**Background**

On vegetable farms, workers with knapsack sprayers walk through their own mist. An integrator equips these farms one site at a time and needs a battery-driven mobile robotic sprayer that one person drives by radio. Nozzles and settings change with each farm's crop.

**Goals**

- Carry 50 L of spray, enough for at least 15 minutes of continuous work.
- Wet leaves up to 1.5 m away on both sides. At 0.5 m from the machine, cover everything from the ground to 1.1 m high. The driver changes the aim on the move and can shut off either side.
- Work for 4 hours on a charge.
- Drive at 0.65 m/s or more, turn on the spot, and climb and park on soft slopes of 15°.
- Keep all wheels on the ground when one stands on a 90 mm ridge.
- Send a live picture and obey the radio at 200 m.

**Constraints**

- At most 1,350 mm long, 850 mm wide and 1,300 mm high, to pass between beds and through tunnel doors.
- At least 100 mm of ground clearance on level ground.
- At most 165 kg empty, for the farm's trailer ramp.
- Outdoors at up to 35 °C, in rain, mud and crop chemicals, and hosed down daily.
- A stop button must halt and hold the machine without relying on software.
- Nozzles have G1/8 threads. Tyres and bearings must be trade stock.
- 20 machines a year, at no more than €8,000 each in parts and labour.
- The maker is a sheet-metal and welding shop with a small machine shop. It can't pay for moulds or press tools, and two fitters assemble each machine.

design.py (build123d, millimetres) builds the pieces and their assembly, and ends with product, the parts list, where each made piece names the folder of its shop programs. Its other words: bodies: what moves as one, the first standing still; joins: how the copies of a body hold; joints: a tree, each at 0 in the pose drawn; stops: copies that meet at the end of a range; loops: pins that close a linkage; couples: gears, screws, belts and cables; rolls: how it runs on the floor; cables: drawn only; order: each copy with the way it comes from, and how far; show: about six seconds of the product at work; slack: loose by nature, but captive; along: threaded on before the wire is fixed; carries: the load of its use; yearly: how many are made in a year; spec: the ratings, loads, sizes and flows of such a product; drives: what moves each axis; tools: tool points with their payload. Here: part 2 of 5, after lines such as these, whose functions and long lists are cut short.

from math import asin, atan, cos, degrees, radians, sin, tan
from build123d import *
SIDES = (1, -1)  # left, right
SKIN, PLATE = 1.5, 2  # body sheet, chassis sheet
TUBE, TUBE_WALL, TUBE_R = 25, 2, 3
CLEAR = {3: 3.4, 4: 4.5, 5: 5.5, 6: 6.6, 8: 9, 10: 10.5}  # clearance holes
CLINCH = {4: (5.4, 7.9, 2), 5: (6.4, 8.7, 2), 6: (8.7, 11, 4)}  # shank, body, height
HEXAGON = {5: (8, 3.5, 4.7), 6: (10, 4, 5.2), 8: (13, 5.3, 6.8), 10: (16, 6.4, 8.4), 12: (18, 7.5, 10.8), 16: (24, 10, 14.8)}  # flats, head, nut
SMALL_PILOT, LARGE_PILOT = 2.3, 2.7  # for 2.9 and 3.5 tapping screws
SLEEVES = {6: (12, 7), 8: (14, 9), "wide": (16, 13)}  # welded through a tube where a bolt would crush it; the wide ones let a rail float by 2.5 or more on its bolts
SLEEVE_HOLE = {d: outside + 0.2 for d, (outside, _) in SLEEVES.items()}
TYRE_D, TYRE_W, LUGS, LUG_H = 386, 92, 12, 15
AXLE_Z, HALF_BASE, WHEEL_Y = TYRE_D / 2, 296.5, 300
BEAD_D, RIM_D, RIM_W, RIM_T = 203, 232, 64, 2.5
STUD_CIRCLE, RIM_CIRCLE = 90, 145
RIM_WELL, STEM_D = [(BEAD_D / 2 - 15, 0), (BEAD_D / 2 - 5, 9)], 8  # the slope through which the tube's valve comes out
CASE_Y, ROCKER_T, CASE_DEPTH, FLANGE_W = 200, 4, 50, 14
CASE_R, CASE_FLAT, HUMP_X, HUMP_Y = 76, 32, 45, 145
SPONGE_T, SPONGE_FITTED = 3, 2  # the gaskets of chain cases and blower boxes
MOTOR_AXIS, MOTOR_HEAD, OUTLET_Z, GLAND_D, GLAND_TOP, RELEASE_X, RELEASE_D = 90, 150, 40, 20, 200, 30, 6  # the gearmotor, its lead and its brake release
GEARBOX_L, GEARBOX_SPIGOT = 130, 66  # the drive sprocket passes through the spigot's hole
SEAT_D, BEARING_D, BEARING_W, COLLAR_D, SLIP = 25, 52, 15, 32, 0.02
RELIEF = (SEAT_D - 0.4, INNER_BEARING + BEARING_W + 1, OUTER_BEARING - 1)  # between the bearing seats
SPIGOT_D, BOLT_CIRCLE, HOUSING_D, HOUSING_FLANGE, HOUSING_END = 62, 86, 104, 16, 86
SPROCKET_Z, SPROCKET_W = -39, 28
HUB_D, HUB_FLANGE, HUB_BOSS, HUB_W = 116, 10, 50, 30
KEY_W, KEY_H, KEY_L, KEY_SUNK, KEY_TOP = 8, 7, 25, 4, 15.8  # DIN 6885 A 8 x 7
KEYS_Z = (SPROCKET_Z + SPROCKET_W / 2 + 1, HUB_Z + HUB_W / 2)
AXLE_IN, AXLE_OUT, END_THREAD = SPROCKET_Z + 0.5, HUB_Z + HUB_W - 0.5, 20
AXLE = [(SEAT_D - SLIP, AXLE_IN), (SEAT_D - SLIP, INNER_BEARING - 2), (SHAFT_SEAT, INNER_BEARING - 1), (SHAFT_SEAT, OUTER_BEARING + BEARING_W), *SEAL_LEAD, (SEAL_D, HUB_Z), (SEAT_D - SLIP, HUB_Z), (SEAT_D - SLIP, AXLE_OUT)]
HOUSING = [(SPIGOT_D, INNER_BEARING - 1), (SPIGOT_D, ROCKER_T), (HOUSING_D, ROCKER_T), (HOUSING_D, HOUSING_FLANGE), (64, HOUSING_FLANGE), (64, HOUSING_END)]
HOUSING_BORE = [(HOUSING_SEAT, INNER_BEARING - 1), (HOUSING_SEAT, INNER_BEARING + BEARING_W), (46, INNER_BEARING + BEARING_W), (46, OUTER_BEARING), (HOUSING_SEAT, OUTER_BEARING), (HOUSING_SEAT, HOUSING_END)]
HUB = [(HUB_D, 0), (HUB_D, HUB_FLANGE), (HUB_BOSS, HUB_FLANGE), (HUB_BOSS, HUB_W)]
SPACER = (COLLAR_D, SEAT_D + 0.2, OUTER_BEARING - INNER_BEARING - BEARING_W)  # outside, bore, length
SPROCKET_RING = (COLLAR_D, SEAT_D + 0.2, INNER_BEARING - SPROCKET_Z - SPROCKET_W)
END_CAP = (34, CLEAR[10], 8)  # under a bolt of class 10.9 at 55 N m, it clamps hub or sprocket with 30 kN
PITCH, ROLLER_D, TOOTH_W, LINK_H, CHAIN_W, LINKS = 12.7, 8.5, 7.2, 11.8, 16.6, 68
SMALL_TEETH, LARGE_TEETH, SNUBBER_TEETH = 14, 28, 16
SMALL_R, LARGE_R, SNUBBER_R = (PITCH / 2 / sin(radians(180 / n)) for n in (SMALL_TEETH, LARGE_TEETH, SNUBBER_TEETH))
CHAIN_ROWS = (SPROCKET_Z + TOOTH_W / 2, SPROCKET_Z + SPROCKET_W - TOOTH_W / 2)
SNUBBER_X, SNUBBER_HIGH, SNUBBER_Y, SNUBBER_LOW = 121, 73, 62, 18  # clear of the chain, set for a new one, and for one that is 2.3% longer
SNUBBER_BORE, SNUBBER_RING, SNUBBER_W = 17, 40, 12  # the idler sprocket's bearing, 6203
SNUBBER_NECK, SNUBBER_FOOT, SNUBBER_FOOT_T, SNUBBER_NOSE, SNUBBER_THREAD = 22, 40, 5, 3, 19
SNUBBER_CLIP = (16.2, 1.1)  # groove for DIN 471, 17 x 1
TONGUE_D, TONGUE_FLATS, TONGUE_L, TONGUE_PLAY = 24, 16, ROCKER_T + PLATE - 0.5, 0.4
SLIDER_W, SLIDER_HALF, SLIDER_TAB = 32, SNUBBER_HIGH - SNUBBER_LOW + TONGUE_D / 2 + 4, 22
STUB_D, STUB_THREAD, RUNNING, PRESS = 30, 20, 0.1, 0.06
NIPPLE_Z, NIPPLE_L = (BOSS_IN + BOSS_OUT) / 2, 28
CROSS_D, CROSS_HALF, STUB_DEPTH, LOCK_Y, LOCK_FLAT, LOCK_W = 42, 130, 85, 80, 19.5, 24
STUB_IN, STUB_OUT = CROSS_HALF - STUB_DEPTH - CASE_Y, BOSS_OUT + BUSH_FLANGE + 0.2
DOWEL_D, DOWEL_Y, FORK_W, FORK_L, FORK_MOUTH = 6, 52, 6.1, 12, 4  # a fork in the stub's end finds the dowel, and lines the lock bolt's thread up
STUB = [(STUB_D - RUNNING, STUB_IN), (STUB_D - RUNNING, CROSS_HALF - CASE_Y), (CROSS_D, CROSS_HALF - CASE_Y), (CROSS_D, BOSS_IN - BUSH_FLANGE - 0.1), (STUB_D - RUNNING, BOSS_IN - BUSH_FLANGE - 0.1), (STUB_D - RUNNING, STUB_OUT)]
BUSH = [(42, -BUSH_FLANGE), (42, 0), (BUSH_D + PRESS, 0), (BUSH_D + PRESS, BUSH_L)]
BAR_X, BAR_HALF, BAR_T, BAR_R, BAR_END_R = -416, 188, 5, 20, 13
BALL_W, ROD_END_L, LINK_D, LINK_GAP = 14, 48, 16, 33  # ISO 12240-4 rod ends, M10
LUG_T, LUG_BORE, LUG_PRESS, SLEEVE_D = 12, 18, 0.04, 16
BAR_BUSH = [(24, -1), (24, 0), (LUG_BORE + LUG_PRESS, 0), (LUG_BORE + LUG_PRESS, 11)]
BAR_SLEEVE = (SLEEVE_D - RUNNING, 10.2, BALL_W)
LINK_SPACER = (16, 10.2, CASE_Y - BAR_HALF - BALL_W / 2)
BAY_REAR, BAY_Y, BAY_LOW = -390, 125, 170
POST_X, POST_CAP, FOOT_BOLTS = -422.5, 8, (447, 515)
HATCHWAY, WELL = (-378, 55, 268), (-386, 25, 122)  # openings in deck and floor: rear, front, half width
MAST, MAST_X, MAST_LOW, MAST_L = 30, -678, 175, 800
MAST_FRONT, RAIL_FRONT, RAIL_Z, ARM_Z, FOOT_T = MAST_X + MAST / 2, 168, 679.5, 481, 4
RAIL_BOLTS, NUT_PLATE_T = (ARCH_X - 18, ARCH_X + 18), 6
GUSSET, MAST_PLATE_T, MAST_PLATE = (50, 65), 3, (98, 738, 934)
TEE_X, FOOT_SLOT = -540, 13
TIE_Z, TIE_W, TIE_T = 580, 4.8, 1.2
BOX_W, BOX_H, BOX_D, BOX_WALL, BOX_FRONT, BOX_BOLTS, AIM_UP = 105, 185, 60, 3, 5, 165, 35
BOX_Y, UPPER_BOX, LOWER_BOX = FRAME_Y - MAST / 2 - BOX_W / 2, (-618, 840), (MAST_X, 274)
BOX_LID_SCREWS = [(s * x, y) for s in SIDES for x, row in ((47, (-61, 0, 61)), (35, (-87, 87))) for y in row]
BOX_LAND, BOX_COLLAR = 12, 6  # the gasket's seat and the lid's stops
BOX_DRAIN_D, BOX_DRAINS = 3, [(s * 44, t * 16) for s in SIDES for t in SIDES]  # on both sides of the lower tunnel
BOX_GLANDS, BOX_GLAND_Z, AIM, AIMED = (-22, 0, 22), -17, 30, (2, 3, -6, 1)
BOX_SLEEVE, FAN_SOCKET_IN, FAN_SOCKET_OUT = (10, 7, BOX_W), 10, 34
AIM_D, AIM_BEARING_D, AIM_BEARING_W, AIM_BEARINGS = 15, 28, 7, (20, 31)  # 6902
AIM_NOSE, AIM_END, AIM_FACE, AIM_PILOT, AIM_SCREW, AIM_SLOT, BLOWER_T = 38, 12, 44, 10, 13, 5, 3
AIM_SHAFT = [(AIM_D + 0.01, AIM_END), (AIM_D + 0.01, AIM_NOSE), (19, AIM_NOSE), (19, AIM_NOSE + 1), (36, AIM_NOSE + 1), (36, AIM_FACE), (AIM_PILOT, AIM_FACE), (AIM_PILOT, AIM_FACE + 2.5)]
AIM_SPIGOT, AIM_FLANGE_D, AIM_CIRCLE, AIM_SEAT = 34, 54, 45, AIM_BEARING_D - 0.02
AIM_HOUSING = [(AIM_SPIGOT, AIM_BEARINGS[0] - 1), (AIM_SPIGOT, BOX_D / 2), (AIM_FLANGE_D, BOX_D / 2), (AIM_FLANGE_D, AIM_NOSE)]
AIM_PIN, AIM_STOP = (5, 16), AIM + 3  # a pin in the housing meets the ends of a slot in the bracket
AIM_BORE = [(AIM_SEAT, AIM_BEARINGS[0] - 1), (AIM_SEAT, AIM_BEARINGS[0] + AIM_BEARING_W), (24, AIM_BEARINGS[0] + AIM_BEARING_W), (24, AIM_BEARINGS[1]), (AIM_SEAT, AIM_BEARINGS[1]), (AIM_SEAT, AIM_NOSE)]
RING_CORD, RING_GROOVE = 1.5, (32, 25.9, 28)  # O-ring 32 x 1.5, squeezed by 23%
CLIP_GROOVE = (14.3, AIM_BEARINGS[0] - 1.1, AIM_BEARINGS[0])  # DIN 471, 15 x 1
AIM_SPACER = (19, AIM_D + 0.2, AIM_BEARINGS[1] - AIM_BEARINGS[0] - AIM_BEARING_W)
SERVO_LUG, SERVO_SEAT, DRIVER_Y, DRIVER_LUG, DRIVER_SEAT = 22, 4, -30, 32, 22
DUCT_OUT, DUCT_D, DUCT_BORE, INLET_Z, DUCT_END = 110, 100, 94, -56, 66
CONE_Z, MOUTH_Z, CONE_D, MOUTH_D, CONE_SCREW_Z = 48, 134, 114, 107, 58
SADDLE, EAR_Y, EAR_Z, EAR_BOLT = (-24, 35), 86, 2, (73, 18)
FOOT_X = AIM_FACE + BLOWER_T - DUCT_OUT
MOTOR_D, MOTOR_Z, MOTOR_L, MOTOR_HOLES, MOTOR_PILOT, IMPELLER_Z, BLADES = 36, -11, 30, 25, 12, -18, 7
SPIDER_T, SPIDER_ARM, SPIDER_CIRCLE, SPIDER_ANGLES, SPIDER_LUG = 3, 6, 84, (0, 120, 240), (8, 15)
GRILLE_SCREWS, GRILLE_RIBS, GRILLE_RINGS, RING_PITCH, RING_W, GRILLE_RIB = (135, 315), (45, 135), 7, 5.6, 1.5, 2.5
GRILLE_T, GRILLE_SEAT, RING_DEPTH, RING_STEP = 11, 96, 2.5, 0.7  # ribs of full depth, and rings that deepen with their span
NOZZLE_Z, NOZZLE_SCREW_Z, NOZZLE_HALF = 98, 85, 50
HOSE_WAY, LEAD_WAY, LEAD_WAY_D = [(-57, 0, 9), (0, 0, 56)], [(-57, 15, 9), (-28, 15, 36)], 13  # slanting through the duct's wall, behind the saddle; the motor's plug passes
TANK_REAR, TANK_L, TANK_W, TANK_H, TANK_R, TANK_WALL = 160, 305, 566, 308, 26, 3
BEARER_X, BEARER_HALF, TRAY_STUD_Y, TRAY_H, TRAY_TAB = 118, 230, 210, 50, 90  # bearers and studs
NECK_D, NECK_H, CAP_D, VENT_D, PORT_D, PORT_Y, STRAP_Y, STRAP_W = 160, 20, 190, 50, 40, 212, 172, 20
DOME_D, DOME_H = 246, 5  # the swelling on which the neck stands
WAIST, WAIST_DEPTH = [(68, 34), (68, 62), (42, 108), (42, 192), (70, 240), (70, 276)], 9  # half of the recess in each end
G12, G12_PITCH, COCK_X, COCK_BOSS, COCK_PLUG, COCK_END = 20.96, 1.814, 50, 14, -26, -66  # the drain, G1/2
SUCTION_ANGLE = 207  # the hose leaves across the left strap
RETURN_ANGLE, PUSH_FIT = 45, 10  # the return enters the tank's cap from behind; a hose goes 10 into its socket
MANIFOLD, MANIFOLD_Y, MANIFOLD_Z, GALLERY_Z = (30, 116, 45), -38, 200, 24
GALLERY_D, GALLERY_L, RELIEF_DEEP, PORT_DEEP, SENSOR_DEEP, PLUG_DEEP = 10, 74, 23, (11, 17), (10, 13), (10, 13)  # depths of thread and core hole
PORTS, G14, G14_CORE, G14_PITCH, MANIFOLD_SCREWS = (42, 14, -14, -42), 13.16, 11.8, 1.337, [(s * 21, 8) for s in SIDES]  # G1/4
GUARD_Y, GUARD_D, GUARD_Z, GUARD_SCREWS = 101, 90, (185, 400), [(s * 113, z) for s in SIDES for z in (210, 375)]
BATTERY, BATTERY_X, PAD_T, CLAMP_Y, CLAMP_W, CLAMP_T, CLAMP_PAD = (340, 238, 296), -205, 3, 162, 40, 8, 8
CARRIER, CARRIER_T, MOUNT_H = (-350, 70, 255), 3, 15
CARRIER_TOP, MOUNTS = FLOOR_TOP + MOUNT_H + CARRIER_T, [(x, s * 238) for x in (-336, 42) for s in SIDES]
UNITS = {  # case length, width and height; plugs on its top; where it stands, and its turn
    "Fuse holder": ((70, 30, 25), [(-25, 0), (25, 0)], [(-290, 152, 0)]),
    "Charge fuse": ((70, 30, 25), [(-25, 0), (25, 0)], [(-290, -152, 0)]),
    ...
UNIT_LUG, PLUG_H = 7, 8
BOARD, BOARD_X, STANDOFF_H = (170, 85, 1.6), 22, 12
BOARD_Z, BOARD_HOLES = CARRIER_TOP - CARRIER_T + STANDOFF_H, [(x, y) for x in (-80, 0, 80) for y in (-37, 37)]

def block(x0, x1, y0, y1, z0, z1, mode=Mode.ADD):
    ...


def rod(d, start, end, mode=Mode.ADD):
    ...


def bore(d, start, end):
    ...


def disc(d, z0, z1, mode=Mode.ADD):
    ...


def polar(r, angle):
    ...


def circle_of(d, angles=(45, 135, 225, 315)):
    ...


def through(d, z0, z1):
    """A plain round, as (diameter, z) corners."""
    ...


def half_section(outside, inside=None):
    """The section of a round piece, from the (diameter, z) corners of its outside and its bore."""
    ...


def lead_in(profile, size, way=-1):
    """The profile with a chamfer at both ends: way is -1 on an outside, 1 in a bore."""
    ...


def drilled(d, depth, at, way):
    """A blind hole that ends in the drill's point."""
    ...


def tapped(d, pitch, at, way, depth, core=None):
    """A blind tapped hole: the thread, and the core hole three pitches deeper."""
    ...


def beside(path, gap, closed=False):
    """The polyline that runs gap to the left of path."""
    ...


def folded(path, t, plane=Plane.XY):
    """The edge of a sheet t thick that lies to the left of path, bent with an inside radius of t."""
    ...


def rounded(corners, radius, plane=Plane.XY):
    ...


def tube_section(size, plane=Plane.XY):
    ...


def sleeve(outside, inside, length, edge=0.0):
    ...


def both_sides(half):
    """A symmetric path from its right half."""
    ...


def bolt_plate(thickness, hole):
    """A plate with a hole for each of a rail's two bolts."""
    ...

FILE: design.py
def flanged_bush(outside, inside):
    with BuildPart() as bush:
        revolve(half_section(lead_in(outside, 0.3), lead_in(through(inside, outside[0][1], outside[-1][1]), 0.3, 1)), Axis.Z)
    return bush.part


def make_pivot_bush():
    return flanged_bush(BUSH, STUB_D)


def make_stub_shaft():
    with BuildPart() as stub:
        revolve(half_section(lead_in(STUB, 1)), Axis.Z)
        tapped(12, 1.75, (0, 0, STUB_OUT), (0, 0, -1), STUB_THREAD)
        bore(10, (0, -STUB_D, LOCK_Y - CASE_Y), (0, STUB_D, LOCK_Y - CASE_Y))
        with BuildSketch(Plane.XZ):
            Polygon(*both_sides([(FORK_W / 2 + FORK_MOUTH, STUB_IN), (FORK_W / 2, STUB_IN + FORK_MOUTH), (FORK_W / 2, STUB_IN + FORK_L)]), align=None)
        extrude(amount=STUB_D, both=True, mode=Mode.SUBTRACT)
    return stub.part


def keyseat(z):
    with BuildSketch(Plane.YZ.offset(SEAT_D / 2 - KEY_SUNK)) as seat:
        with Locations((0, z)):
            SlotOverall(KEY_L, KEY_W, rotation=90)
    return seat.sketch


def make_axle():
    with BuildPart() as axle:
        revolve(half_section(lead_in(AXLE, 1)), Axis.Z)
        revolve(half_section(through(COLLAR_D, *RELIEF[1:]), through(*RELIEF)), Axis.Z, mode=Mode.SUBTRACT)
        tapped(10, 1.5, (0, 0, AXLE_IN), (0, 0, 1), END_THREAD)
        tapped(10, 1.5, (0, 0, AXLE_OUT), (0, 0, -1), END_THREAD)
        for z in KEYS_Z:
            extrude(keyseat(z), KEY_H, mode=Mode.SUBTRACT)
    return axle.part


def make_axle_housing():
    with BuildPart() as housing:
        revolve(half_section(lead_in(HOUSING, 1), lead_in(HOUSING_BORE, 0.5, 1)), Axis.Z)
        with Locations(*circle_of(BOLT_CIRCLE)):
            Hole(8 / 2)
    return housing.part


def make_bearing_spacer():
    return sleeve(*SPACER, 0.3)


def make_sprocket_ring():
    return sleeve(*SPROCKET_RING, 0.3)


def make_end_cap():
    """Stands clear of the shaft's end, and is thick enough to stay so."""
    return sleeve(*END_CAP, 0.5)


def make_wheel_hub():
    with BuildPart() as hub:
        revolve(half_section(lead_in(HUB, 1), lead_in(through(SEAT_D, 0, HUB_W), 0.5, 1)), Axis.Z)
        block(0, KEY_TOP, -KEY_W / 2, KEY_W / 2, 0, HUB_W, Mode.SUBTRACT)
        with PolarLocations(STUD_CIRCLE / 2, 4):
            Hole(12 / 2)
    return hub.part


def snubber_groove(row):
    clip = row - SNUBBER_W / 2
    return SNUBBER_CLIP[0], clip - SNUBBER_CLIP[1], clip


def snubber_pin(row):
    """Holds an idler sprocket in the chain that runs at z = row. Its tongue lies in the rocker plate's slot, and keeps pin and slider from turning with the bolt."""
    seat, shoulder_z, groove = SNUBBER_BORE + 0.01, row + SNUBBER_W / 2, snubber_groove(row)
    outside = [
        *through(seat, shoulder_z - SNUBBER_W - SNUBBER_NOSE, shoulder_z), *through(SNUBBER_NECK, shoulder_z, -SNUBBER_FOOT_T),
        *through(SNUBBER_FOOT, -SNUBBER_FOOT_T, 0), *through(TONGUE_D, 0, TONGUE_L)]
    with BuildPart() as pin:
        revolve(half_section(lead_in(outside, 0.5)), Axis.Z)
        revolve(half_section(through(SNUBBER_NECK, *groove[1:]), through(*groove)), Axis.Z, mode=Mode.SUBTRACT)
        for s in SIDES:
            block(s * TONGUE_FLATS / 2, s * TONGUE_D, -TONGUE_D, TONGUE_D, 0, TONGUE_L, Mode.SUBTRACT)
        tapped(10, 1.5, (0, 0, TONGUE_L), (0, 0, -1), SNUBBER_THREAD)
    return pin.part


def make_snubber_pin():
    return snubber_pin(CHAIN_ROWS[1])


def make_long_snubber_pin():
    return snubber_pin(CHAIN_ROWS[0])


def make_snubber_slider():
    """Covers the slot at every setting. With the bolt slack, a thumb on its tab presses the snubber into the chain."""
    with BuildPart() as slider:
        extrude(folded([(-SLIDER_HALF, 0), (SLIDER_HALF + 2 * PLATE, 0), (SLIDER_HALF + 2 * PLATE, SLIDER_TAB)], PLATE, Plane.YZ), SLIDER_W / 2, both=True)
        with BuildSketch():
            RectangleRounded(TONGUE_FLATS + TONGUE_PLAY, TONGUE_D + TONGUE_PLAY, 3)
        extrude(amount=PLATE, mode=Mode.SUBTRACT)
    return slider.part


def make_differential_plate():
    with BuildPart() as plate:
        with BuildSketch():
            Polygon((BAR_R, 0), (BAR_END_R, BAR_HALF), (-BAR_END_R, BAR_HALF), (-BAR_R, 0), (-BAR_END_R, -BAR_HALF), (BAR_END_R, -BAR_HALF), align=None)
            with GridLocations(0, 2 * BAR_HALF, 1, 2):
                Circle(BAR_END_R)
        extrude(amount=BAR_T)
        with GridLocations(0, BAR_HALF, 1, 3):
            Hole(10.2 / 2)
    return plate.part


def make_bar_bush():
    return flanged_bush(BAR_BUSH, SLEEVE_D)


def make_bar_sleeve():
    return sleeve(*BAR_SLEEVE, 0.3)


def make_link_spacer():
    return sleeve(*LINK_SPACER, 0.3)


LINK_L = -BAR_X - 2 * LINK_GAP


def make_link_rod():
    with BuildPart() as link:
        revolve(half_section(lead_in(through(LINK_D, 0, LINK_L), 0.5)), Axis.Z)
        tapped(10, 1.5, (0, 0, 0), (0, 0, 1), END_THREAD)
        tapped(10, 1.5, (0, 0, LINK_L), (0, 0, -1), END_THREAD)
    return link.part


# ---------------------------------------------------------------- masts

def box_bolts(box):
    return [box[1] + s * BOX_BOLTS / 2 for s in SIDES]


def make_mast():
    with BuildPart() as mast:
        extrude(tube_section(MAST), MAST_L)
        for z in box_bolts(LOWER_BOX):
            bore(SLEEVE_HOLE[6], (0, -MAST, z - MAST_LOW), (0, MAST, z - MAST_LOW))
    return mast.part


def make_mast_sleeve():
    return sleeve(*SLEEVES[6], MAST)


def make_rail():
    """Its X is up; its Z runs forward from the mast. The welds of its sleeves are dressed flush."""
    with BuildPart() as rail:
        extrude(tube_section(TUBE), RAIL_FRONT - MAST_FRONT)
        bore(SLEEVE_HOLE["wide"], (-TUBE, 0, POST_X - MAST_FRONT), (TUBE, 0, POST_X - MAST_FRONT))
        for x in RAIL_BOLTS:
            bore(SLEEVE_HOLE["wide"], (0, -TUBE, x - MAST_FRONT), (0, TUBE, x - MAST_FRONT))
    return rail.part


def make_rail_plate():
    """Bridges the wide sleeves under the heads of both rail bolts"""
    return bolt_plate(FOOT_T, CLEAR[6])


FOOT_REAR = POST_X - TUBE / 2 - FOOT_T


def make_arm():
    with BuildPart() as arm:
        extrude(tube_section(TUBE), FOOT_REAR - MAST_FRONT)
        bore(LARGE_PILOT, (0, 0, TEE_X - MAST_FRONT), (0, TUBE, TEE_X - MAST_FRONT))
    return arm.part


def make_arm_foot():
    with BuildPart() as foot:
        with BuildSketch():
            RectangleRounded(TUBE, FOOT_BOLTS[1] - FOOT_BOLTS[0] + 26, 4)
            with Locations(*[(0, z - ARM_Z) for z in FOOT_BOLTS]):
                SlotOverall(FOOT_SLOT, CLEAR[8], rotation=90, mode=Mode.SUBTRACT)
        extrude(amount=FOOT_T)
    return foot.part


def make_gusset():
    with BuildPart() as gusset:
        with BuildSketch():
            Polygon((6, 0), (GUSSET[0], 0), (GUSSET[0], 4), (4, GUSSET[1]), (0, GUSSET[1]), (0, 6), align=None)
        extrude(amount=MAST_PLATE_T / 2, both=True)
    return gusset.part


def make_mast_plate():
    """Carries the upper blower box. Its origin is level with that box, on the mast's rear edge."""
    width, low, high = MAST_PLATE[0], MAST_PLATE[1] - UPPER_BOX[1], MAST_PLATE[2] - UPPER_BOX[1]
    with BuildPart() as plate:
        with BuildSketch():
            add(rounded([(TUBE_R, low), (MAST, low), (width, low + 8), (width, high), (TUBE_R, high)], 4))
            with Locations(*[(UPPER_BOX[0] - MAST_X + MAST / 2, z - UPPER_BOX[1]) for z in box_bolts(UPPER_BOX)]):
                Circle(CLEAR[6] / 2, mode=Mode.SUBTRACT)
        extrude(amount=MAST_PLATE_T / 2, both=True)
    return plate.part


BOX_SPACER, PANEL_SPACER = (12, 7, MAST), (12, 7, TUBE - SKIN)


def make_box_spacer():
    return sleeve(*BOX_SPACER)


def make_box_sleeve():
    """Takes the pull of a box bolt, so that the nylon carries none of it."""
    return sleeve(*BOX_SLEEVE)


def make_panel_spacer():
    return sleeve(*PANEL_SPACER)


# ---------------------------------------------------------------- blowers

BOX_BACK = PLATE - BOX_D / 2
BOX_LID_Z = BOX_BACK - SPONGE_FITTED


def box_opening():
    return RectangleRounded(BOX_W - 2 * BOX_LAND, BOX_H - 2 * BOX_LAND, 3, mode=Mode.PRIVATE)


def blower_box(bottom):
    """Houses the aim servo, its shaft and the fan driver. Two sleeved bolts pass through it in closed tunnels. The lid is screwed down on collars, which set its gasket's squeeze.

    bottom: the way along Y to the end that is lowest, and drains.
    """
    front, side, end = BOX_D / 2 - BOX_FRONT, BOX_W / 2 - BOX_WALL, BOX_H / 2 - BOX_WALL
    with BuildPart() as box:
        with BuildSketch(Plane.XY.offset(BOX_BACK)):
            RectangleRounded(BOX_W, BOX_H, 3)
        extrude(amount=BOX_D - PLATE)
        block(-side, side, -end, end, BOX_BACK + BOX_WALL, front, Mode.SUBTRACT)
        with BuildSketch(Plane.XY.offset(BOX_BACK)):
            add(box_opening())
        extrude(amount=BOX_WALL, mode=Mode.SUBTRACT)
        for x, y in BOX_LID_SCREWS:
            rod(8, (x, y, BOX_BACK), (x, y, BOX_BACK + 14))
            rod(BOX_COLLAR, (x, y, BOX_LID_Z), (x, y, BOX_BACK))
            bore(SMALL_PILOT, (x, y, BOX_LID_Z), (x, y, BOX_LID_Z + 12.5))
        boss = BOX_D / 2 - 12
        rod(AIM_FLANGE_D, (0, AIM_UP, boss), (0, AIM_UP, front))
        add(Pos(0, AIM_UP) * revolve(half_section(lead_in(through(AIM_SPIGOT + 0.3, boss, BOX_D / 2), 0.8, 1)), Axis.Z, mode=Mode.PRIVATE), mode=Mode.SUBTRACT)
        for x, y in circle_of(AIM_CIRCLE):
            bore(SMALL_PILOT, (x, AIM_UP + y, boss + 2), (x, AIM_UP + y, BOX_D / 2))
        for s in SIDES:
            rod(15, (-side, s * BOX_BOLTS / 2, 0), (side, s * BOX_BOLTS / 2, 0))
            bore(BOX_SLEEVE[0] + 0.3, (-BOX_W, s * BOX_BOLTS / 2, 0), (BOX_W, s * BOX_BOLTS / 2, 0))
            for x, y, z in ((s * SERVO_LUG, AIM_UP, SERVO_SEAT), (s * DRIVER_LUG, DRIVER_Y, DRIVER_SEAT - 3)):
                rod(9, (x, y, z), (x, y, front))
                bore(SMALL_PILOT, (x, y, z), (x, y, z + 8.5))
        for x in BOX_GLANDS:
            bore(12.4, (x, -BOX_H / 2, BOX_GLAND_Z), (x, -end, BOX_GLAND_Z))
        for x, z in BOX_DRAINS:
            bore(BOX_DRAIN_D, (x, bottom * end, z), (x, bottom * BOX_H / 2, z))
    return box.part


def make_blower_box():
    return blower_box(-1)


def make_lower_blower_box():
    """It stands with its glands up."""
    return blower_box(1)


def make_box_lid():
    with BuildPart() as lid:
        with BuildSketch():
            RectangleRounded(BOX_W, BOX_H, 3)
            with Locations(*BOX_LID_SCREWS):
                Circle(CLEAR[3] / 2, mode=Mode.SUBTRACT)
        extrude(amount=PLATE)
    return lid.part


def make_box_gasket():
    with BuildPart() as gasket:
        with BuildSketch():
            RectangleRounded(BOX_W, BOX_H, 3)
            add(box_opening(), mode=Mode.SUBTRACT)
            with Locations(*BOX_LID_SCREWS):
                Circle(BOX_COLLAR / 2 + 0.2, mode=Mode.SUBTRACT)
        extrude(amount=SPONGE_T)
    return gasket.part


def make_aim_housing():
    """Holds both bearings of the aim shaft. An O-ring seals its spigot in the box."""
    with BuildPart() as housing:
        revolve(half_section(lead_in(AIM_HOUSING, 0.5), lead_in(AIM_BORE, 0.3, 1)), Axis.Z)
        revolve(half_section(through(AIM_SPIGOT + 2, *RING_GROOVE[1:]), through(*RING_GROOVE)), Axis.Z, mode=Mode.SUBTRACT)
        with Locations(*circle_of(AIM_CIRCLE)):
            Hole(CLEAR[3] / 2)
        with Locations((AIM_CIRCLE / 2, 0)):
            Hole(AIM_PIN[0] / 2)
    return housing.part


def make_aim_shaft():
    """The servo's tongue lies in the slot at its inner end."""
    with BuildPart() as shaft:
        revolve(half_section(lead_in(AIM_SHAFT, 0.5)), Axis.Z)
        revolve(half_section(through(AIM_D + 2, *CLIP_GROOVE[1:]), through(*CLIP_GROOVE)), Axis.Z, mode=Mode.SUBTRACT)
        block(-AIM_D, AIM_D, -AIM_SLOT / 2, AIM_SLOT / 2, AIM_END, AIM_END + AIM_SLOT, Mode.SUBTRACT)
        for s in SIDES:
            bore(4, (0, s * AIM_SCREW, AIM_NOSE), (0, s * AIM_SCREW, AIM_FACE))
    return shaft.part


def make_aim_spacer():
    """Between the bearings' inner rings."""
    return sleeve(*AIM_SPACER, 0.3)


def ear_outline(plane):
    """The outline that bracket and duct foot share: along the duct, then across it."""
    half = DUCT_D / 2
    return rounded([(SADDLE[0], -half), (EAR_Z, -half), (EAR_Z, -EAR_Y), (SADDLE[1], -EAR_Y), (SADDLE[1], EAR_Y), (EAR_Z, EAR_Y), (EAR_Z, half), (SADDLE[0], half)], 5, plane)


def make_blower_bracket():
    with BuildPart() as bracket:
        extrude(ear_outline(Plane.XY), BLOWER_T, dir=(0, 0, 1))
        Hole(AIM_PILOT / 2 + 0.1)
        with BuildSketch():
            with BuildLine() as sweep:
                CenterArc((0, 0), AIM_CIRCLE / 2, -AIM_STOP, 2 * AIM_STOP)
            SlotArc(sweep.wire(), AIM_PIN[0] + 1)
        extrude(amount=BLOWER_T, mode=Mode.SUBTRACT)
        with GridLocations(0, 2 * AIM_SCREW, 1, 2):
            Hole(CLEAR[4] / 2)
        with Locations(*[(EAR_BOLT[1], s * EAR_BOLT[0]) for s in SIDES]):
            Hole(CLEAR[5] / 2)
    return bracket.part


def make_duct():
    """A barrel with a saddle foot, a seat for the grille, and three lugs for the motor's spider."""
    half = DUCT_D / 2
    outside = [(DUCT_D, INLET_Z), (DUCT_D, -42), (104, -40), (104, -34), (102, -32), (102, -22), (104, -20), (104, CONE_Z), (DUCT_D, CONE_Z), (DUCT_D, DUCT_END - 1), (DUCT_D - 2, DUCT_END)]
    with BuildPart() as duct:
        extrude(ear_outline(Plane((FOOT_X, 0, 0), x_dir=(0, 0, 1), z_dir=(1, 0, 0))), 4, dir=(1, 0, 0))
        block(FOOT_X, 0, 3 - half, half - 3, *SADDLE, Mode.SUBTRACT)
        for s in SIDES:
            block(FOOT_X + 2, 0, s * (half - 3), s * half, SADDLE[0] + 5, SADDLE[1])
            bore(CLEAR[5], (FOOT_X, s * EAR_BOLT[0], EAR_BOLT[1]), (FOOT_X + 4, s * EAR_BOLT[0], EAR_BOLT[1]))
        revolve(half_section(outside), Axis.Z)
        disc(DUCT_BORE, INLET_Z, DUCT_END, Mode.SUBTRACT)
        disc(GRILLE_SEAT, INLET_Z, INLET_Z + GRILLE_T, Mode.SUBTRACT)
        with BuildSketch(Plane.XY.offset(MOTOR_Z)), PolarLocations(SPIDER_CIRCLE / 2, len(SPIDER_ANGLES)):
            Circle(SPIDER_LUG[0] / 2)
            Rectangle(half - 1 - SPIDER_CIRCLE / 2, SPIDER_LUG[0], align=(Align.MIN, Align.CENTER))
        extrude(amount=SPIDER_LUG[1])
        for x, y in circle_of(SPIDER_CIRCLE, SPIDER_ANGLES):
            bore(SMALL_PILOT, (x, y, MOTOR_Z), (x, y, MOTOR_Z + SPIDER_LUG[1] - 3))
        rod(8, (half - 7, 0, CONE_SCREW_Z), (half - 2, 0, CONE_SCREW_Z))
        bore(SMALL_PILOT, (half - 7, 0, CONE_SCREW_Z), (half, 0, CONE_SCREW_Z))
        bore(8, *HOSE_WAY)
        bore(LEAD_WAY_D, *LEAD_WAY)
        for angle in GRILLE_SCREWS:
            bore(CLEAR[3], (*polar(45, angle), INLET_Z + GRILLE_T / 2), (*polar(51, angle), INLET_Z + GRILLE_T / 2))
    return duct.part


def make_motor_spider():
    """The motor's metal seat. It holds the motor bare in the air stream, and its tips centre it in the duct."""
    with BuildPart() as spider:
        with BuildSketch():
            Circle(MOTOR_D / 2)
            with PolarLocations(SPIDER_CIRCLE / 2, len(SPIDER_ANGLES)):
                Rectangle(SPIDER_CIRCLE / 2, SPIDER_ARM, align=(Align.MAX, Align.CENTER))
                Circle((DUCT_BORE - SPIDER_CIRCLE) / 2 - 0.2)
        extrude(amount=SPIDER_T)
        Hole(MOTOR_PILOT / 2 + 0.1)
        with Locations(*circle_of(MOTOR_HOLES), *circle_of(SPIDER_CIRCLE, SPIDER_ANGLES)):
            Hole(CLEAR[3] / 2)
    return spider.part


CONE_SCREWS = [(1, 54, CONE_SCREW_Z), (1, 55, NOZZLE_SCREW_Z), (-1, 55, NOZZLE_SCREW_Z)]  # side, radius of the head's seat, place


def make_cone():
    outside = [(DUCT_D + 8, CONE_Z), (CONE_D, CONE_Z + 5), (CONE_D, DUCT_END), (MOUTH_D, MOUTH_Z)]
    inside = [(DUCT_D + 2, CONE_Z), (DUCT_D + 0.4, CONE_Z + 1), (DUCT_D + 0.4, DUCT_END), (CONE_D - 5.5, DUCT_END + 6), (MOUTH_D - 5, MOUTH_Z)]
    with BuildPart() as cone:
        revolve(half_section(outside, inside), Axis.Z)
        for s in SIDES:
            rod(12, (s * NOZZLE_HALF, 0, NOZZLE_SCREW_Z), (s * 55, 0, NOZZLE_SCREW_Z))
        for s, seat, z in CONE_SCREWS:
            bore(CLEAR[3], (s * 45, 0, z), (s * 60, 0, z))
            bore(6.5, (s * seat, 0, z), (s * 60, 0, z))
    return cone.part


def make_grille():
    """Its rim bears on a shoulder in the duct."""
    rim = GRILLE_SEAT / 2 - 0.2
    with BuildPart() as grille:
        add(sleeve(2 * rim, 2 * rim - 5, GRILLE_T))
        for k in range(1, GRILLE_RINGS + 1):
            add(sleeve(2 * k * RING_PITCH, 2 * (k * RING_PITCH - RING_W), RING_DEPTH + k * RING_STEP))
        with BuildSketch():
            for angle in GRILLE_RIBS:
                Rectangle(2 * rim - 2, GRILLE_RIB, rotation=angle)
        extrude(amount=GRILLE_T)
        for angle in GRILLE_SCREWS:
            rod(7, (*polar(rim - 11, angle), GRILLE_T / 2), (*polar(rim - 1, angle), GRILLE_T / 2))
            bore(SMALL_PILOT, (*polar(rim - 8.5, angle), GRILLE_T / 2), (*polar(rim + 1, angle), GRILLE_T / 2))
    return grille.part


def make_nozzle_bar():
    with BuildPart() as bar:
        extrude(folded(both_sides([(NOZZLE_HALF, NOZZLE_SCREW_Z - 6), (NOZZLE_HALF, NOZZLE_Z)]), SKIN, Plane.XZ), 8, both=True)
        disc(10, NOZZLE_Z - SKIN, NOZZLE_Z, Mode.SUBTRACT)
        bore(SMALL_PILOT, (-NOZZLE_HALF, 0, NOZZLE_SCREW_Z), (NOZZLE_HALF, 0, NOZZLE_SCREW_Z))
    return bar.part


# ---------------------------------------------------------------- tank tray, liquid circuit and electrics

TRAY_STUDS = [(s * BEARER_X, t * TRAY_STUD_Y) for s in SIDES for t in SIDES]


def make_tank_tray():
    """Eight upturned tabs hold the tank at its corners."""
    x, y, bend = TANK_L / 2 + 1 + PLATE, TANK_W / 2 + 1 + PLATE, 2 * PLATE
    with BuildPart() as tray:
        extrude(folded(both_sides([(-x, TRAY_H), (-x, 0)]), PLATE, Plane.XZ), y - bend, both=True)
        extrude(folded(both_sides([(-y, TRAY_H), (-y, 0)]), PLATE, Plane.YZ), x - bend, both=True)
        for s in SIDES:
            block(-x, x, s * y, s * (y - PLATE), bend, TRAY_H)
            block(TRAY_TAB - x, x - TRAY_TAB, s * (y - 12), s * y, 0, TRAY_H, Mode.SUBTRACT)
            block(s * (x - bend - 1), s * x, TRAY_TAB - y, y - TRAY_TAB, 0, TRAY_H, Mode.SUBTRACT)
        with BuildSketch():  # windows
            with GridLocations(0, 170, 1, 3):
                RectangleRounded(170, 125, 20)
            with Locations(*TRAY_STUDS):
                Circle(6 / 2)
        extrude(amount=PLATE, mode=Mode.SUBTRACT)
    return tray.part


def make_manifold():
    """The gallery joins flow sensor, pressure sensor and both valves; a plug shuts its end. The relief valve's port is apart from it, and meets only the inlet tee's."""
    depth, length, height = MANIFOLD
    with BuildPart() as manifold:
        block(0, depth, -length / 2, length / 2, 0, height)
        drilled(GALLERY_D, GALLERY_L, (depth / 2, length / 2, GALLERY_Z), (0, -1, 0))
        tapped(G14, G14_PITCH, (depth / 2, length / 2, GALLERY_Z), (0, -1, 0), *PLUG_DEEP)
        drilled(G14_CORE, RELIEF_DEEP, (depth / 2, PORTS[3], height), (0, 0, -1))
        for y in (0, PORTS[3]):
            tapped(G14, G14_PITCH, (depth, y, GALLERY_Z), (-1, 0, 0), *SENSOR_DEEP)
        for y in PORTS:
            tapped(G14, G14_PITCH, (depth / 2, y, height), (0, 0, -1), *PORT_DEEP)
        for y, z in MANIFOLD_SCREWS:
            bore(CLEAR[5], (0, y, z), (depth, y, z))
    return manifold.part

def make_pump_guard():
    with BuildPart() as guard:
        edge = [(0, -BAY_Y + 2), (0, SKIN - GUARD_Y), (GUARD_D - SKIN, SKIN - GUARD_Y), (GUARD_D - SKIN, GUARD_Y - SKIN), (0, GUARD_Y - SKIN), (0, BAY_Y - 2)]
        extrude(folded(edge[::-1], SKIN, Plane.XY.offset(GUARD_Z[0])), GUARD_Z[1] - GUARD_Z[0], dir=(0, 0, 1))
        for y, z in GUARD_SCREWS:
            bore(CLEAR[5], (0, y, z), (SKIN, y, z))
    return guard.part


def make_battery_pad():
    with BuildPart() as pad:
        with BuildSketch():
            RectangleRounded(BATTERY[0] - 10, BATTERY[1] - 10, 10)
            RectangleRounded(BATTERY[0] - 110, BATTERY[1] - 110, 10, mode=Mode.SUBTRACT)
        extrude(amount=PAD_T)
    return pad.part


def make_clamp_pad():
    with BuildPart() as pad:
        with BuildSketch():
            RectangleRounded(CLAMP_W, BATTERY[1] - 10, 4)
        extrude(amount=CLAMP_PAD)
    return pad.part


def make_battery_clamp():
    with BuildPart() as clamp:
        with BuildSketch():
            RectangleRounded(CLAMP_W, 2 * CLAMP_Y + 20, 6)
            with GridLocations(0, 2 * CLAMP_Y, 1, 2):
                Circle(CLEAR[5] / 2, mode=Mode.SUBTRACT)
        extrude(amount=CLAMP_T)
    return clamp.part


def unit_places(name):
    return [Location((x, y, CARRIER_TOP), (0, 0, turn)) for x, y, turn in UNITS[name][2]]


UNIT_SCREWS = [place * Pos(s * (UNITS[name][0][0] / 2 + UNIT_LUG), 0, 2) for name in UNITS for place in unit_places(name) for s in SIDES]
BOARD_AT = Location((BOARD_X, 0, BOARD_Z), (0, 0, 90))
STANDOFFS = [BOARD_AT * Pos(x, y, -STANDOFF_H) for x, y in BOARD_HOLES]


def make_equipment_plate():
    """A horseshoe round the battery. It carries the electrics and spreads their heat."""
    rear, front, half = CARRIER
    inner, notch = WELL[2] + 8, CLAMP_W / 2 + 5
    wing = [(front, half), (rear, half), (rear, inner), (BATTERY_X - notch, inner), (BATTERY_X - notch, CLAMP_Y + 15), (BATTERY_X + notch, CLAMP_Y + 15), (BATTERY_X + notch, inner), (-28, inner)]
    with BuildPart() as plate:
        extrude(rounded(wing + [(x, -y) for x, y in wing[::-1]], 6), CARRIER_T, dir=(0, 0, 1))
        for d, spots in ((CLEAR[5], MOUNTS), (CLINCH[4][0], [tuple(p.position)[:2] for p in UNIT_SCREWS]), (4.2, [tuple(p.position)[:2] for p in STANDOFFS])):
            with Locations(*spots):
                Hole(d / 2)
    return plate.part


def make_control_board():
    with BuildPart() as board:
        with BuildSketch():
            Rectangle(*BOARD[:2])
            with Locations(*BOARD_HOLES):
                Circle(3.2 / 2, mode=Mode.SUBTRACT)
        extrude(amount=BOARD[2])
    return board.part


# ---------------------------------------------------------------- standard parts

def hexagon(flats, z0, z1):
    with BuildSketch(Plane.XY.offset(z0)) as outline:
        RegularPolygon(flats / 2, 6, major_radius=False)
    extrude(outline.sketch, z1 - z0)


def bolt(d, length):
    """ISO 4017"""
    with BuildPart() as part:
        hexagon(HEXAGON[d][0], 0, HEXAGON[d][1])
        disc(d, -length, 0)
    return part.part


def nut(d, height=None, collar=0.0):
    """ISO 4032; with a height ISO 4035; with a collar ISO 7040"""
    flats, height = HEXAGON[d][0], height or HEXAGON[d][2]
    with BuildPart() as part:
        hexagon(flats, 0, height)
        if collar:
            revolve(half_section([(0.94 * flats, height), (0.8 * flats, height + collar)]), Axis.Z)
        Hole(d / 2)
    return part.part


def lock_nut(d):
    return nut(d, collar=0.3 * d)


def button_screw(d, length):
    """ISO 7380"""
    head = {6: 10.5}.get(d, 1.9 * d)
    with BuildPart() as part:
        revolve(half_section([(d, -length), (d, 0), (head, 0), (head, 0.15 * d), (0.85 * d, 0.55 * d)]), Axis.Z)
        with BuildSketch(Plane.XY.offset(0.55 * d)):
            RegularPolygon(0.31 * d, 6, major_radius=False)
        extrude(amount=-0.35 * d, mode=Mode.SUBTRACT)
    return part.part


def tapping_screw(d, length):
    with BuildPart() as part:
        revolve(half_section([(0.2 * d, -length), (d, 0.8 * d - length), (d, 0), (1.9 * d, 0), (1.9 * d, 0.45 * d), (1.25 * d, 0.83 * d)]), Axis.Z)
        block(-0.5 * d, 0.5 * d, -0.12 * d, 0.12 * d, 0.4 * d, d, Mode.SUBTRACT)
    return part.part


def clinch_nut(d):
    shank, body, height = CLINCH[d]
    with BuildPart() as part:
        revolve(half_section([(shank, -0.9), (shank, 0), (body, 0), (body, height)], through(d, -0.9, height)), Axis.Z)
    return part.part


def stud(d, length):
    with BuildPart() as part:
        disc(d, 0, length)
    return part.part


def bearing_rings(inside, outside, width):
    """Balls and seals are left out"""
    split_d = inside + 0.32 * (outside - inside)
    return sleeve(split_d, inside, width), sleeve(outside, split_d + 0.6, width)


def gland(d, flats, dome, height, inside):
    with BuildPart() as part:
        revolve(half_section([(d, -8), (d, 5.5), (dome, 5.5), (dome, height - 6), (d, height)]), Axis.Z)
        hexagon(flats, 0, 3.5)
        Hole(inside / 2)
    return part.part


def make_gland_nut():
    with BuildPart() as part:
        hexagon(15, 0, 3)
        Hole(12 / 2)
    return part.part


def grommet(hole, inside):
    with BuildPart() as part:
        revolve(half_section([(hole + 1, -1.5), (hole + 3, 0), (hole, 0), (hole, SKIN), (hole + 5, SKIN), (hole + 5, SKIN + 1.5)], through(inside, -1.5, SKIN + 1.5)), Axis.Z)
    return part.part


def o_ring(inside, cord):
    with BuildPart() as ring:
        Torus((inside + cord) / 2, cord / 2)
    return ring.part


def tube_plug(size):
    """Its ribs are drawn pressed flat"""
    with BuildPart() as part:
        with BuildSketch():
            RectangleRounded(size, size, TUBE_R)
        extrude(amount=2)
        with BuildSketch():
            RectangleRounded(size - 2 * TUBE_WALL, size - 2 * TUBE_WALL, 1.5)
            Rectangle(size - 8, size - 8, mode=Mode.SUBTRACT)
        extrude(amount=-8)
    return part.part


def make_key():
    with BuildPart() as key:
        extrude(keyseat(0), KEY_H)
    return key.part


def rubber_mount(d, height, thread, length, female=False):
    """Its stud points to -z."""
    with BuildPart() as part:
        revolve(half_section([(thread, -length), (thread, 0), (d, 0), (d, height)]), Axis.Z)
        if female:
            disc(thread, height - 6, height, Mode.SUBTRACT)
    return part.part


# ---------------------------------------------------------------- bought units

def make_tyre():
    """An agricultural tyre with two staggered rows of bars that run over its shoulders. The inner tube is left out"""
    r, w, bead, half = TYRE_D / 2, TYRE_W / 2, BEAD_D / 2, RIM_W / 2
    crown = r - LUG_H
    wall = [(bead - 2.1, half), (RIM_D / 2 + 2, half), (RIM_D / 2 + 8, w - 7), (crown - 40, w - 3), (crown - 28, w - 4), (crown - 14, w - 10), (crown - 5, half - 7), (crown, 10)]
    air = [(bead - 2.1, half - 10), (bead + 18, half - 9), (crown - 34, w - 12), (crown - 16, half - 9), (crown - 8, 8)]
    with BuildPart() as bar:
        with BuildSketch(Plane.YZ.offset(r - 55)):
            Polygon((-37, -6), (-13, -8), (12, 17), (24, w + 2), (-14, w + 2), (-19, 22), align=None)
        extrude(amount=60)
        with BuildSketch(Plane.XZ):
            Polygon((r - 50, w - 7), (r - 34, w), (r - 18, w - 3), (r - 6, w - 14), (r + 1, 12), (r + 1, -16), (r - 23, -16), (r - 22, 15), align=None)
        extrude(amount=40, both=True, mode=Mode.INTERSECT)
        with Locations(Rot(0, 0, 180)):
            Cylinder(r, 2 * TYRE_W, mode=Mode.INTERSECT)
    with BuildPart() as tyre:
        with BuildSketch(Plane.XZ):
            Polygon(*wall, *[(x, -z) for x, z in wall[::-1]], align=None)
            Polygon(*air, *[(x, -z) for x, z in air[::-1]], align=None, mode=Mode.SUBTRACT)
        revolve(axis=Axis.Z)
        other = mirror(bar.part, Plane.XY, mode=Mode.PRIVATE).rotate(Axis.Z, 180 / LUGS)
        with PolarLocations(0, LUGS, start_angle=-3):
            add([bar.part, other])
    return tyre.part


def make_rim_half():
    bead, half = BEAD_D / 2, RIM_W / 2
    with BuildPart() as rim:
        revolve(folded([(HUB_BOSS / 2 + 0.2, 0), *RIM_WELL, (bead, 18), (bead, half), (RIM_D / 2 - 3, half), (RIM_D / 2, half + 4)], RIM_T, Plane.XZ), Axis.Z)
        with PolarLocations(STUD_CIRCLE / 2, 4):
            Hole(13 / 2)
        with Locations(*circle_of(RIM_CIRCLE)):
            Hole(CLEAR[8] / 2)
    return rim.part


def valve_seat():
    (r0, z0), (r1, z1) = RIM_WELL
    return Plane(((r0 + r1) / 2, 0, (z0 + z1) / 2), z_dir=(z0 - z1, 0, r1 - r0))


def make_outer_rim_half():
    with BuildPart() as rim:
        add(make_rim_half())
        with Locations(valve_seat()):
            Cylinder(STEM_D / 2, 3 * RIM_T, mode=Mode.SUBTRACT)
    return rim.part


def make_tyre_valve():
    with BuildPart() as valve:
        revolve(half_section([*through(11, -1.5, 0), *through(STEM_D, 0, 12), *through(7, 14, 21), *through(STEM_D, 21, 29), (6, 30)]), Axis.Z)
    return valve.part


def toothed_rim(teeth, radius, z):
    with BuildSketch(Plane.XY.offset(z)) as outline:
        Circle(radius + 2.8)
        with PolarLocations(radius, teeth):
            Circle(ROLLER_D / 2 + 0.03, mode=Mode.SUBTRACT)
            Polygon((-1.4, -3.9), (4, -6.2), (4, 6.2), (-1.4, 3.9), align=None, mode=Mode.SUBTRACT)
    extrude(outline.sketch, TOOTH_W)


def make_snubber():
    """An idler sprocket on the outer ring of its sealed bearing."""
    with BuildPart() as snubber:
        toothed_rim(SNUBBER_TEETH, SNUBBER_R, (SNUBBER_W - TOOTH_W) / 2)
        Hole(SNUBBER_RING / 2)
        add(bearing_rings(SNUBBER_BORE, SNUBBER_RING, SNUBBER_W)[1])
    return snubber.part


def sprocket(teeth, radius, rows, hub):
    with BuildPart() as part:
        for z in rows:
            toothed_rim(teeth, radius, z)
        disc(hub, 0, SPROCKET_W)
        Hole(SEAT_D / 2)
        block(0, KEY_TOP, -KEY_W / 2, KEY_W / 2, 0, SPROCKET_W, Mode.SUBTRACT)
    return part.part


def tangent(a, ra, b, rb):
    """The ends of the straight from circle a to circle b; a positive radius has its circle to the right."""
    way = (b - a).normalized().rotate(Axis.Z, 90 + degrees(asin((rb - ra) / (b - a).length)))
    return a + way * ra, b + way * rb


def make_chain():
    """Two rows of side plates and the rollers between them, from the drive sprocket at the origin under the snubber to an axle. Its links are drawn as one band"""
    drive, snubber, axle, bend = Vector(0, 0), Vector(SNUBBER_X, SNUBBER_Y), Vector(HALF_BASE, 0), SNUBBER_R
    small = [Vector(polar(SMALL_R, 180 + k * 360 / SMALL_TEETH)) for k in range(-3, 4)]
    large = [Vector(polar(LARGE_R, k * 360 / LARGE_TEETH)) + axle for k in range(-7, 8)]
    dip = snubber - Vector(0, bend)
    runs = [dip]
    for start, end in ((small[-1], large[0]), (large[-1], dip), (dip, small[0])):
        steps = round((end - start).length / PITCH)
        runs += [start + (end - start) * k / steps for k in range(1, steps)]
    with BuildSketch() as plates:
        for grow, mode in ((LINK_H / 2, Mode.ADD), (-LINK_H / 2, Mode.SUBTRACT)):
            (a, b), (c, d), (e, f) = (tangent(*pair) for pair in ((drive, SMALL_R + grow, snubber, grow - bend), (snubber, grow - bend, axle, LARGE_R + grow), (axle, LARGE_R + grow, drive, SMALL_R + grow)))
            with BuildLine():
                for start, end, after in ((a, b, c), (c, d, e), (e, f, a)):
                    Line(start, end)
                    TangentArc(end, after, tangent=end - start)
            make_face(mode=mode)
    with BuildPart() as chain:
        extrude(plates.sketch, CHAIN_W / 2, both=True)
        block(-HALF_BASE, 2 * HALF_BASE, -CASE_R, CASE_R, -TOOTH_W / 2 - 0.3, TOOTH_W / 2 + 0.3, Mode.SUBTRACT)
        with Locations(*small, *large, *runs):
            Cylinder(ROLLER_D / 2, TOOTH_W + 1)
    return chain.part


def make_gearmotor():
    """Right-angle gearbox, upright brushless motor, and the 2 N m brake on top. Four long bolts pass through the gearbox.

    Its lead leaves by a gland of its own. Pulled up, the knob beside that holds the brake off, so that the robot can be pushed,
    and opens the switch at its foot, so that the robot can't be driven; the knob is drawn fixed
    """
    with BuildPart() as case:
        with BuildSketch(Plane.XY.offset(ROCKER_T)):
            RectangleRounded(100, 104, 10)
        extrude(amount=GEARBOX_L)
        disc(GEARBOX_SPIGOT, 0, ROCKER_T)
        rod(86, (0, 52, MOTOR_AXIS), (0, MOTOR_HEAD, MOTOR_AXIS))
        rod(74, (0, MOTOR_HEAD, MOTOR_AXIS), (0, 178, MOTOR_AXIS))
        block(-40, 40, MOTOR_HEAD - 14, MOTOR_HEAD + 10, OUTLET_Z - 12, 70)
        rod(GLAND_D, (0, MOTOR_HEAD, OUTLET_Z), (0, GLAND_TOP, OUTLET_Z))
        rod(RELEASE_D, (RELEASE_X, MOTOR_HEAD, OUTLET_Z), (RELEASE_X, GLAND_TOP, OUTLET_Z))
        rod(20, (RELEASE_X, GLAND_TOP, OUTLET_Z), (RELEASE_X, GLAND_TOP + 10, OUTLET_Z))
        block(RELEASE_X + 2, RELEASE_X + 15, MOTOR_HEAD, MOTOR_HEAD + 30, OUTLET_Z - 10, OUTLET_Z + 10)
        disc(COLLAR_D + 0.1, 0, 60, Mode.SUBTRACT)
        for x, y in circle_of(BOLT_CIRCLE):
            bore(CLEAR[6], (x, y, ROCKER_T), (x, y, ROCKER_T + GEARBOX_L))
    return case.part


def make_gearmotor_shaft():
    with BuildPart() as shaft:
        revolve(half_section([(SEAT_D - 2, AXLE_IN), (SEAT_D - SLIP, AXLE_IN + 1), (SEAT_D - SLIP, SPROCKET_Z + SPROCKET_W), (COLLAR_D, SPROCKET_Z + SPROCKET_W), (COLLAR_D, 59.9)]), Axis.Z)
        disc(10, AXLE_IN, AXLE_IN + END_THREAD + 2, Mode.SUBTRACT)
        extrude(keyseat(KEYS_Z[0]), KEY_H, mode=Mode.SUBTRACT)
    return shaft.part


def make_rod_end():
    """Its eye is on Z, its shank along X."""
    with BuildPart() as eye:
        disc(28, -5.25, 5.25)
        rod(10, (0, 0, 0), (ROD_END_L, 0, 0))
        Sphere(9.55, mode=Mode.SUBTRACT)
    return eye.part


def make_rod_end_ball():
    with BuildPart() as ball:
        Sphere(9.5)
        disc(20, -BALL_W / 2, BALL_W / 2, Mode.INTERSECT)
        Hole(10 / 2)
    return ball.part


def make_grease_nipple():
    """Its long stem reaches the pivot boss through the rim."""
    with BuildPart() as nipple:
        disc(6, -NIPPLE_L, 0)
        hexagon(9, 0, 9)
        rod(6, (0, 0, 4), (10, 0, 14))
    return nipple.part


def make_mast_tie():
    """Round a mast and the cables and hose on its inner side, which lie toward -Y."""
    half = MAST / 2
    with BuildPart() as tie:
        for grow, mode in ((TIE_T, Mode.ADD), (0, Mode.SUBTRACT)):
            corners = [(-half, half), (-half, -half), (-3, -26), (9, -37), (14, -36), (27.5, -22), (half, half)]
            extrude(rounded(beside(corners, -grow, closed=True), 2 + grow), TIE_W / 2, both=True, mode=mode)
        block(5, 12, -42, -37.4, -4, 4)
    return tie.part


def make_tank():
    """Its origin is in the middle of its bottom. Each end has a waisted recess with a boss and a moulded grip."""
    ends, grip = [Plane.XZ.offset(s * TANK_W / 2) for s in SIDES], WAIST[2][0]
    with BuildPart() as room:
        with Locations((0, 0, TANK_H / 2)):
            Box(TANK_L - 2 * TANK_WALL, TANK_W - 2 * TANK_WALL, TANK_H - 2 * TANK_WALL)
        fillet(room.edges(), TANK_R - TANK_WALL)
        for end in ends:
            extrude(rounded(beside(both_sides(WAIST), -TANK_WALL, closed=True), 12, end), WAIST_DEPTH + TANK_WALL, both=True, mode=Mode.SUBTRACT)
        disc(DOME_D - 50, TANK_H - 2 * TANK_WALL, TANK_H + DOME_H - TANK_WALL - 1)
    with BuildPart() as tank:
        with Locations((0, 0, TANK_H / 2)):
            Box(TANK_L, TANK_W, TANK_H)
        fillet(tank.edges(), TANK_R)
        for s, end in zip(SIDES, ends):
            extrude(rounded(both_sides(WAIST), 12, end), WAIST_DEPTH, both=True, mode=Mode.SUBTRACT)
            block(-grip - 2, grip + 2, s * (TANK_W / 2 - WAIST_DEPTH), s * (TANK_W / 2 - 1), 112, 128)
            rod(36, (0, s * (TANK_W / 2 - WAIST_DEPTH), 165), (0, s * (TANK_W / 2 - 2), 165))
        with BuildSketch(Plane.XZ) as dome:
            Polygon((0, TANK_H), (DOME_D / 2, TANK_H), (DOME_D / 2 - 16, TANK_H + DOME_H), (0, TANK_H + DOME_H), align=None)
            fillet(dome.vertices().group_by(Axis.Y)[-1].sort_by(Axis.X)[-1], 50)
        revolve(axis=Axis.Z)
        disc(NECK_D, TANK_H, TANK_H + DOME_H + NECK_H)
        rod(PORT_D, (0, PORT_Y, TANK_H - 1), (0, PORT_Y, TANK_H + 18))
        rod(34, (COCK_X, 0, -COCK_BOSS), (COCK_X, 0, 1))
        add(room.part, mode=Mode.SUBTRACT)
        disc(NECK_D - 20, TANK_H - 10, TANK_H + DOME_H + NECK_H, Mode.SUBTRACT)
        bore(PORT_D - 8, (0, PORT_Y, TANK_H - 10), (0, PORT_Y, TANK_H + 18))
        bore(G12, (COCK_X, 0, -COCK_BOSS), (COCK_X, 0, 0))
        bore(14, (COCK_X, 0, 0), (COCK_X, 0, 10))
    return tank.part


def make_drain_cock():
    """Its barb takes the hose that leads to a can."""
    with BuildPart() as cock:
        revolve(half_section([(13, COCK_END), (13, COCK_PLUG - 18), (32, COCK_PLUG - 15), (32, -6), (G12, -6), (G12, 12)]), Axis.Z)
        hexagon(27, -7, 0)
        rod(26, (0, 0, COCK_PLUG), (19, 0, COCK_PLUG))
        disc(10, COCK_END, 12, Mode.SUBTRACT)
        bore(20, (-10, 0, COCK_PLUG), (19, 0, COCK_PLUG))
    return cock.part


def make_cock_plug():
    """It is shut with its lever level, and open with it down."""
    with BuildPart() as core:
        rod(19.95, (-9.95, 0, COCK_PLUG), (22, 0, COCK_PLUG))
        block(22, 28, -8, 48, COCK_PLUG - 6, COCK_PLUG + 6)
        bore(10, (0, -12, COCK_PLUG), (0, 12, COCK_PLUG))
    return core.part


def make_filler_cap():
    with BuildPart() as cap:
        revolve(half_section([(CAP_D, 2), (CAP_D, 22), (CAP_D - 8, 27), (CAP_D - 24, 27), (CAP_D - 30, NECK_H + 4)], [(NECK_D, 2), (NECK_D, NECK_H), (VENT_D, NECK_H), (VENT_D, NECK_H + 4)]), Axis.Z)
    return cap.part


def make_vent_cap():
    with BuildPart() as cap:
        revolve(half_section([(VENT_D, NECK_H - 4), (VENT_D, NECK_H + 4), (100, NECK_H + 4), (100, 40), (90, 46)], [(VENT_D - 6, NECK_H - 4), (VENT_D - 6, 42), (2, 42), (2, 46)]), Axis.Z)
        with Locations((0, 0, 35)), PolarLocations(52, 12):
            Cylinder(5, 24, mode=Mode.SUBTRACT)
    return cap.part


SUCTION_BARB = (*polar(45, SUCTION_ANGLE), 26)


def on_return(r, z=SUCTION_BARB[2]):
    return (*polar(r, RETURN_ANGLE), z)


def make_suction_fitting():
    """A cap with a shut-off valve, a hose barb, and a dip tube that ends in a strainer. The return opens under it, above the liquid."""
    with BuildPart() as fitting:
        revolve(half_section([(28, 8 - TANK_H), (28, 48 - TANK_H), (14, 48 - TANK_H), (14, 18), (PORT_D, 18), (PORT_D, 3), (58, 3), (58, 38), (24, 40), (24, 52)]), Axis.Z)
        block(-22, 22, -5, 5, 52, 59)
        rod(12, (0, 0, SUCTION_BARB[2]), SUCTION_BARB)
        rod(15, on_return(20), on_return(35 + PUSH_FIT))
        bore(8, on_return(35), on_return(35 + PUSH_FIT))
        bore(5, on_return(11), on_return(35))
        bore(6, on_return(12, 17), on_return(12, 30))
        disc(10, 8 - TANK_H, SUCTION_BARB[2] + 5, Mode.SUBTRACT)
        bore(9, (0, 0, SUCTION_BARB[2]), SUCTION_BARB)
    return fitting.part
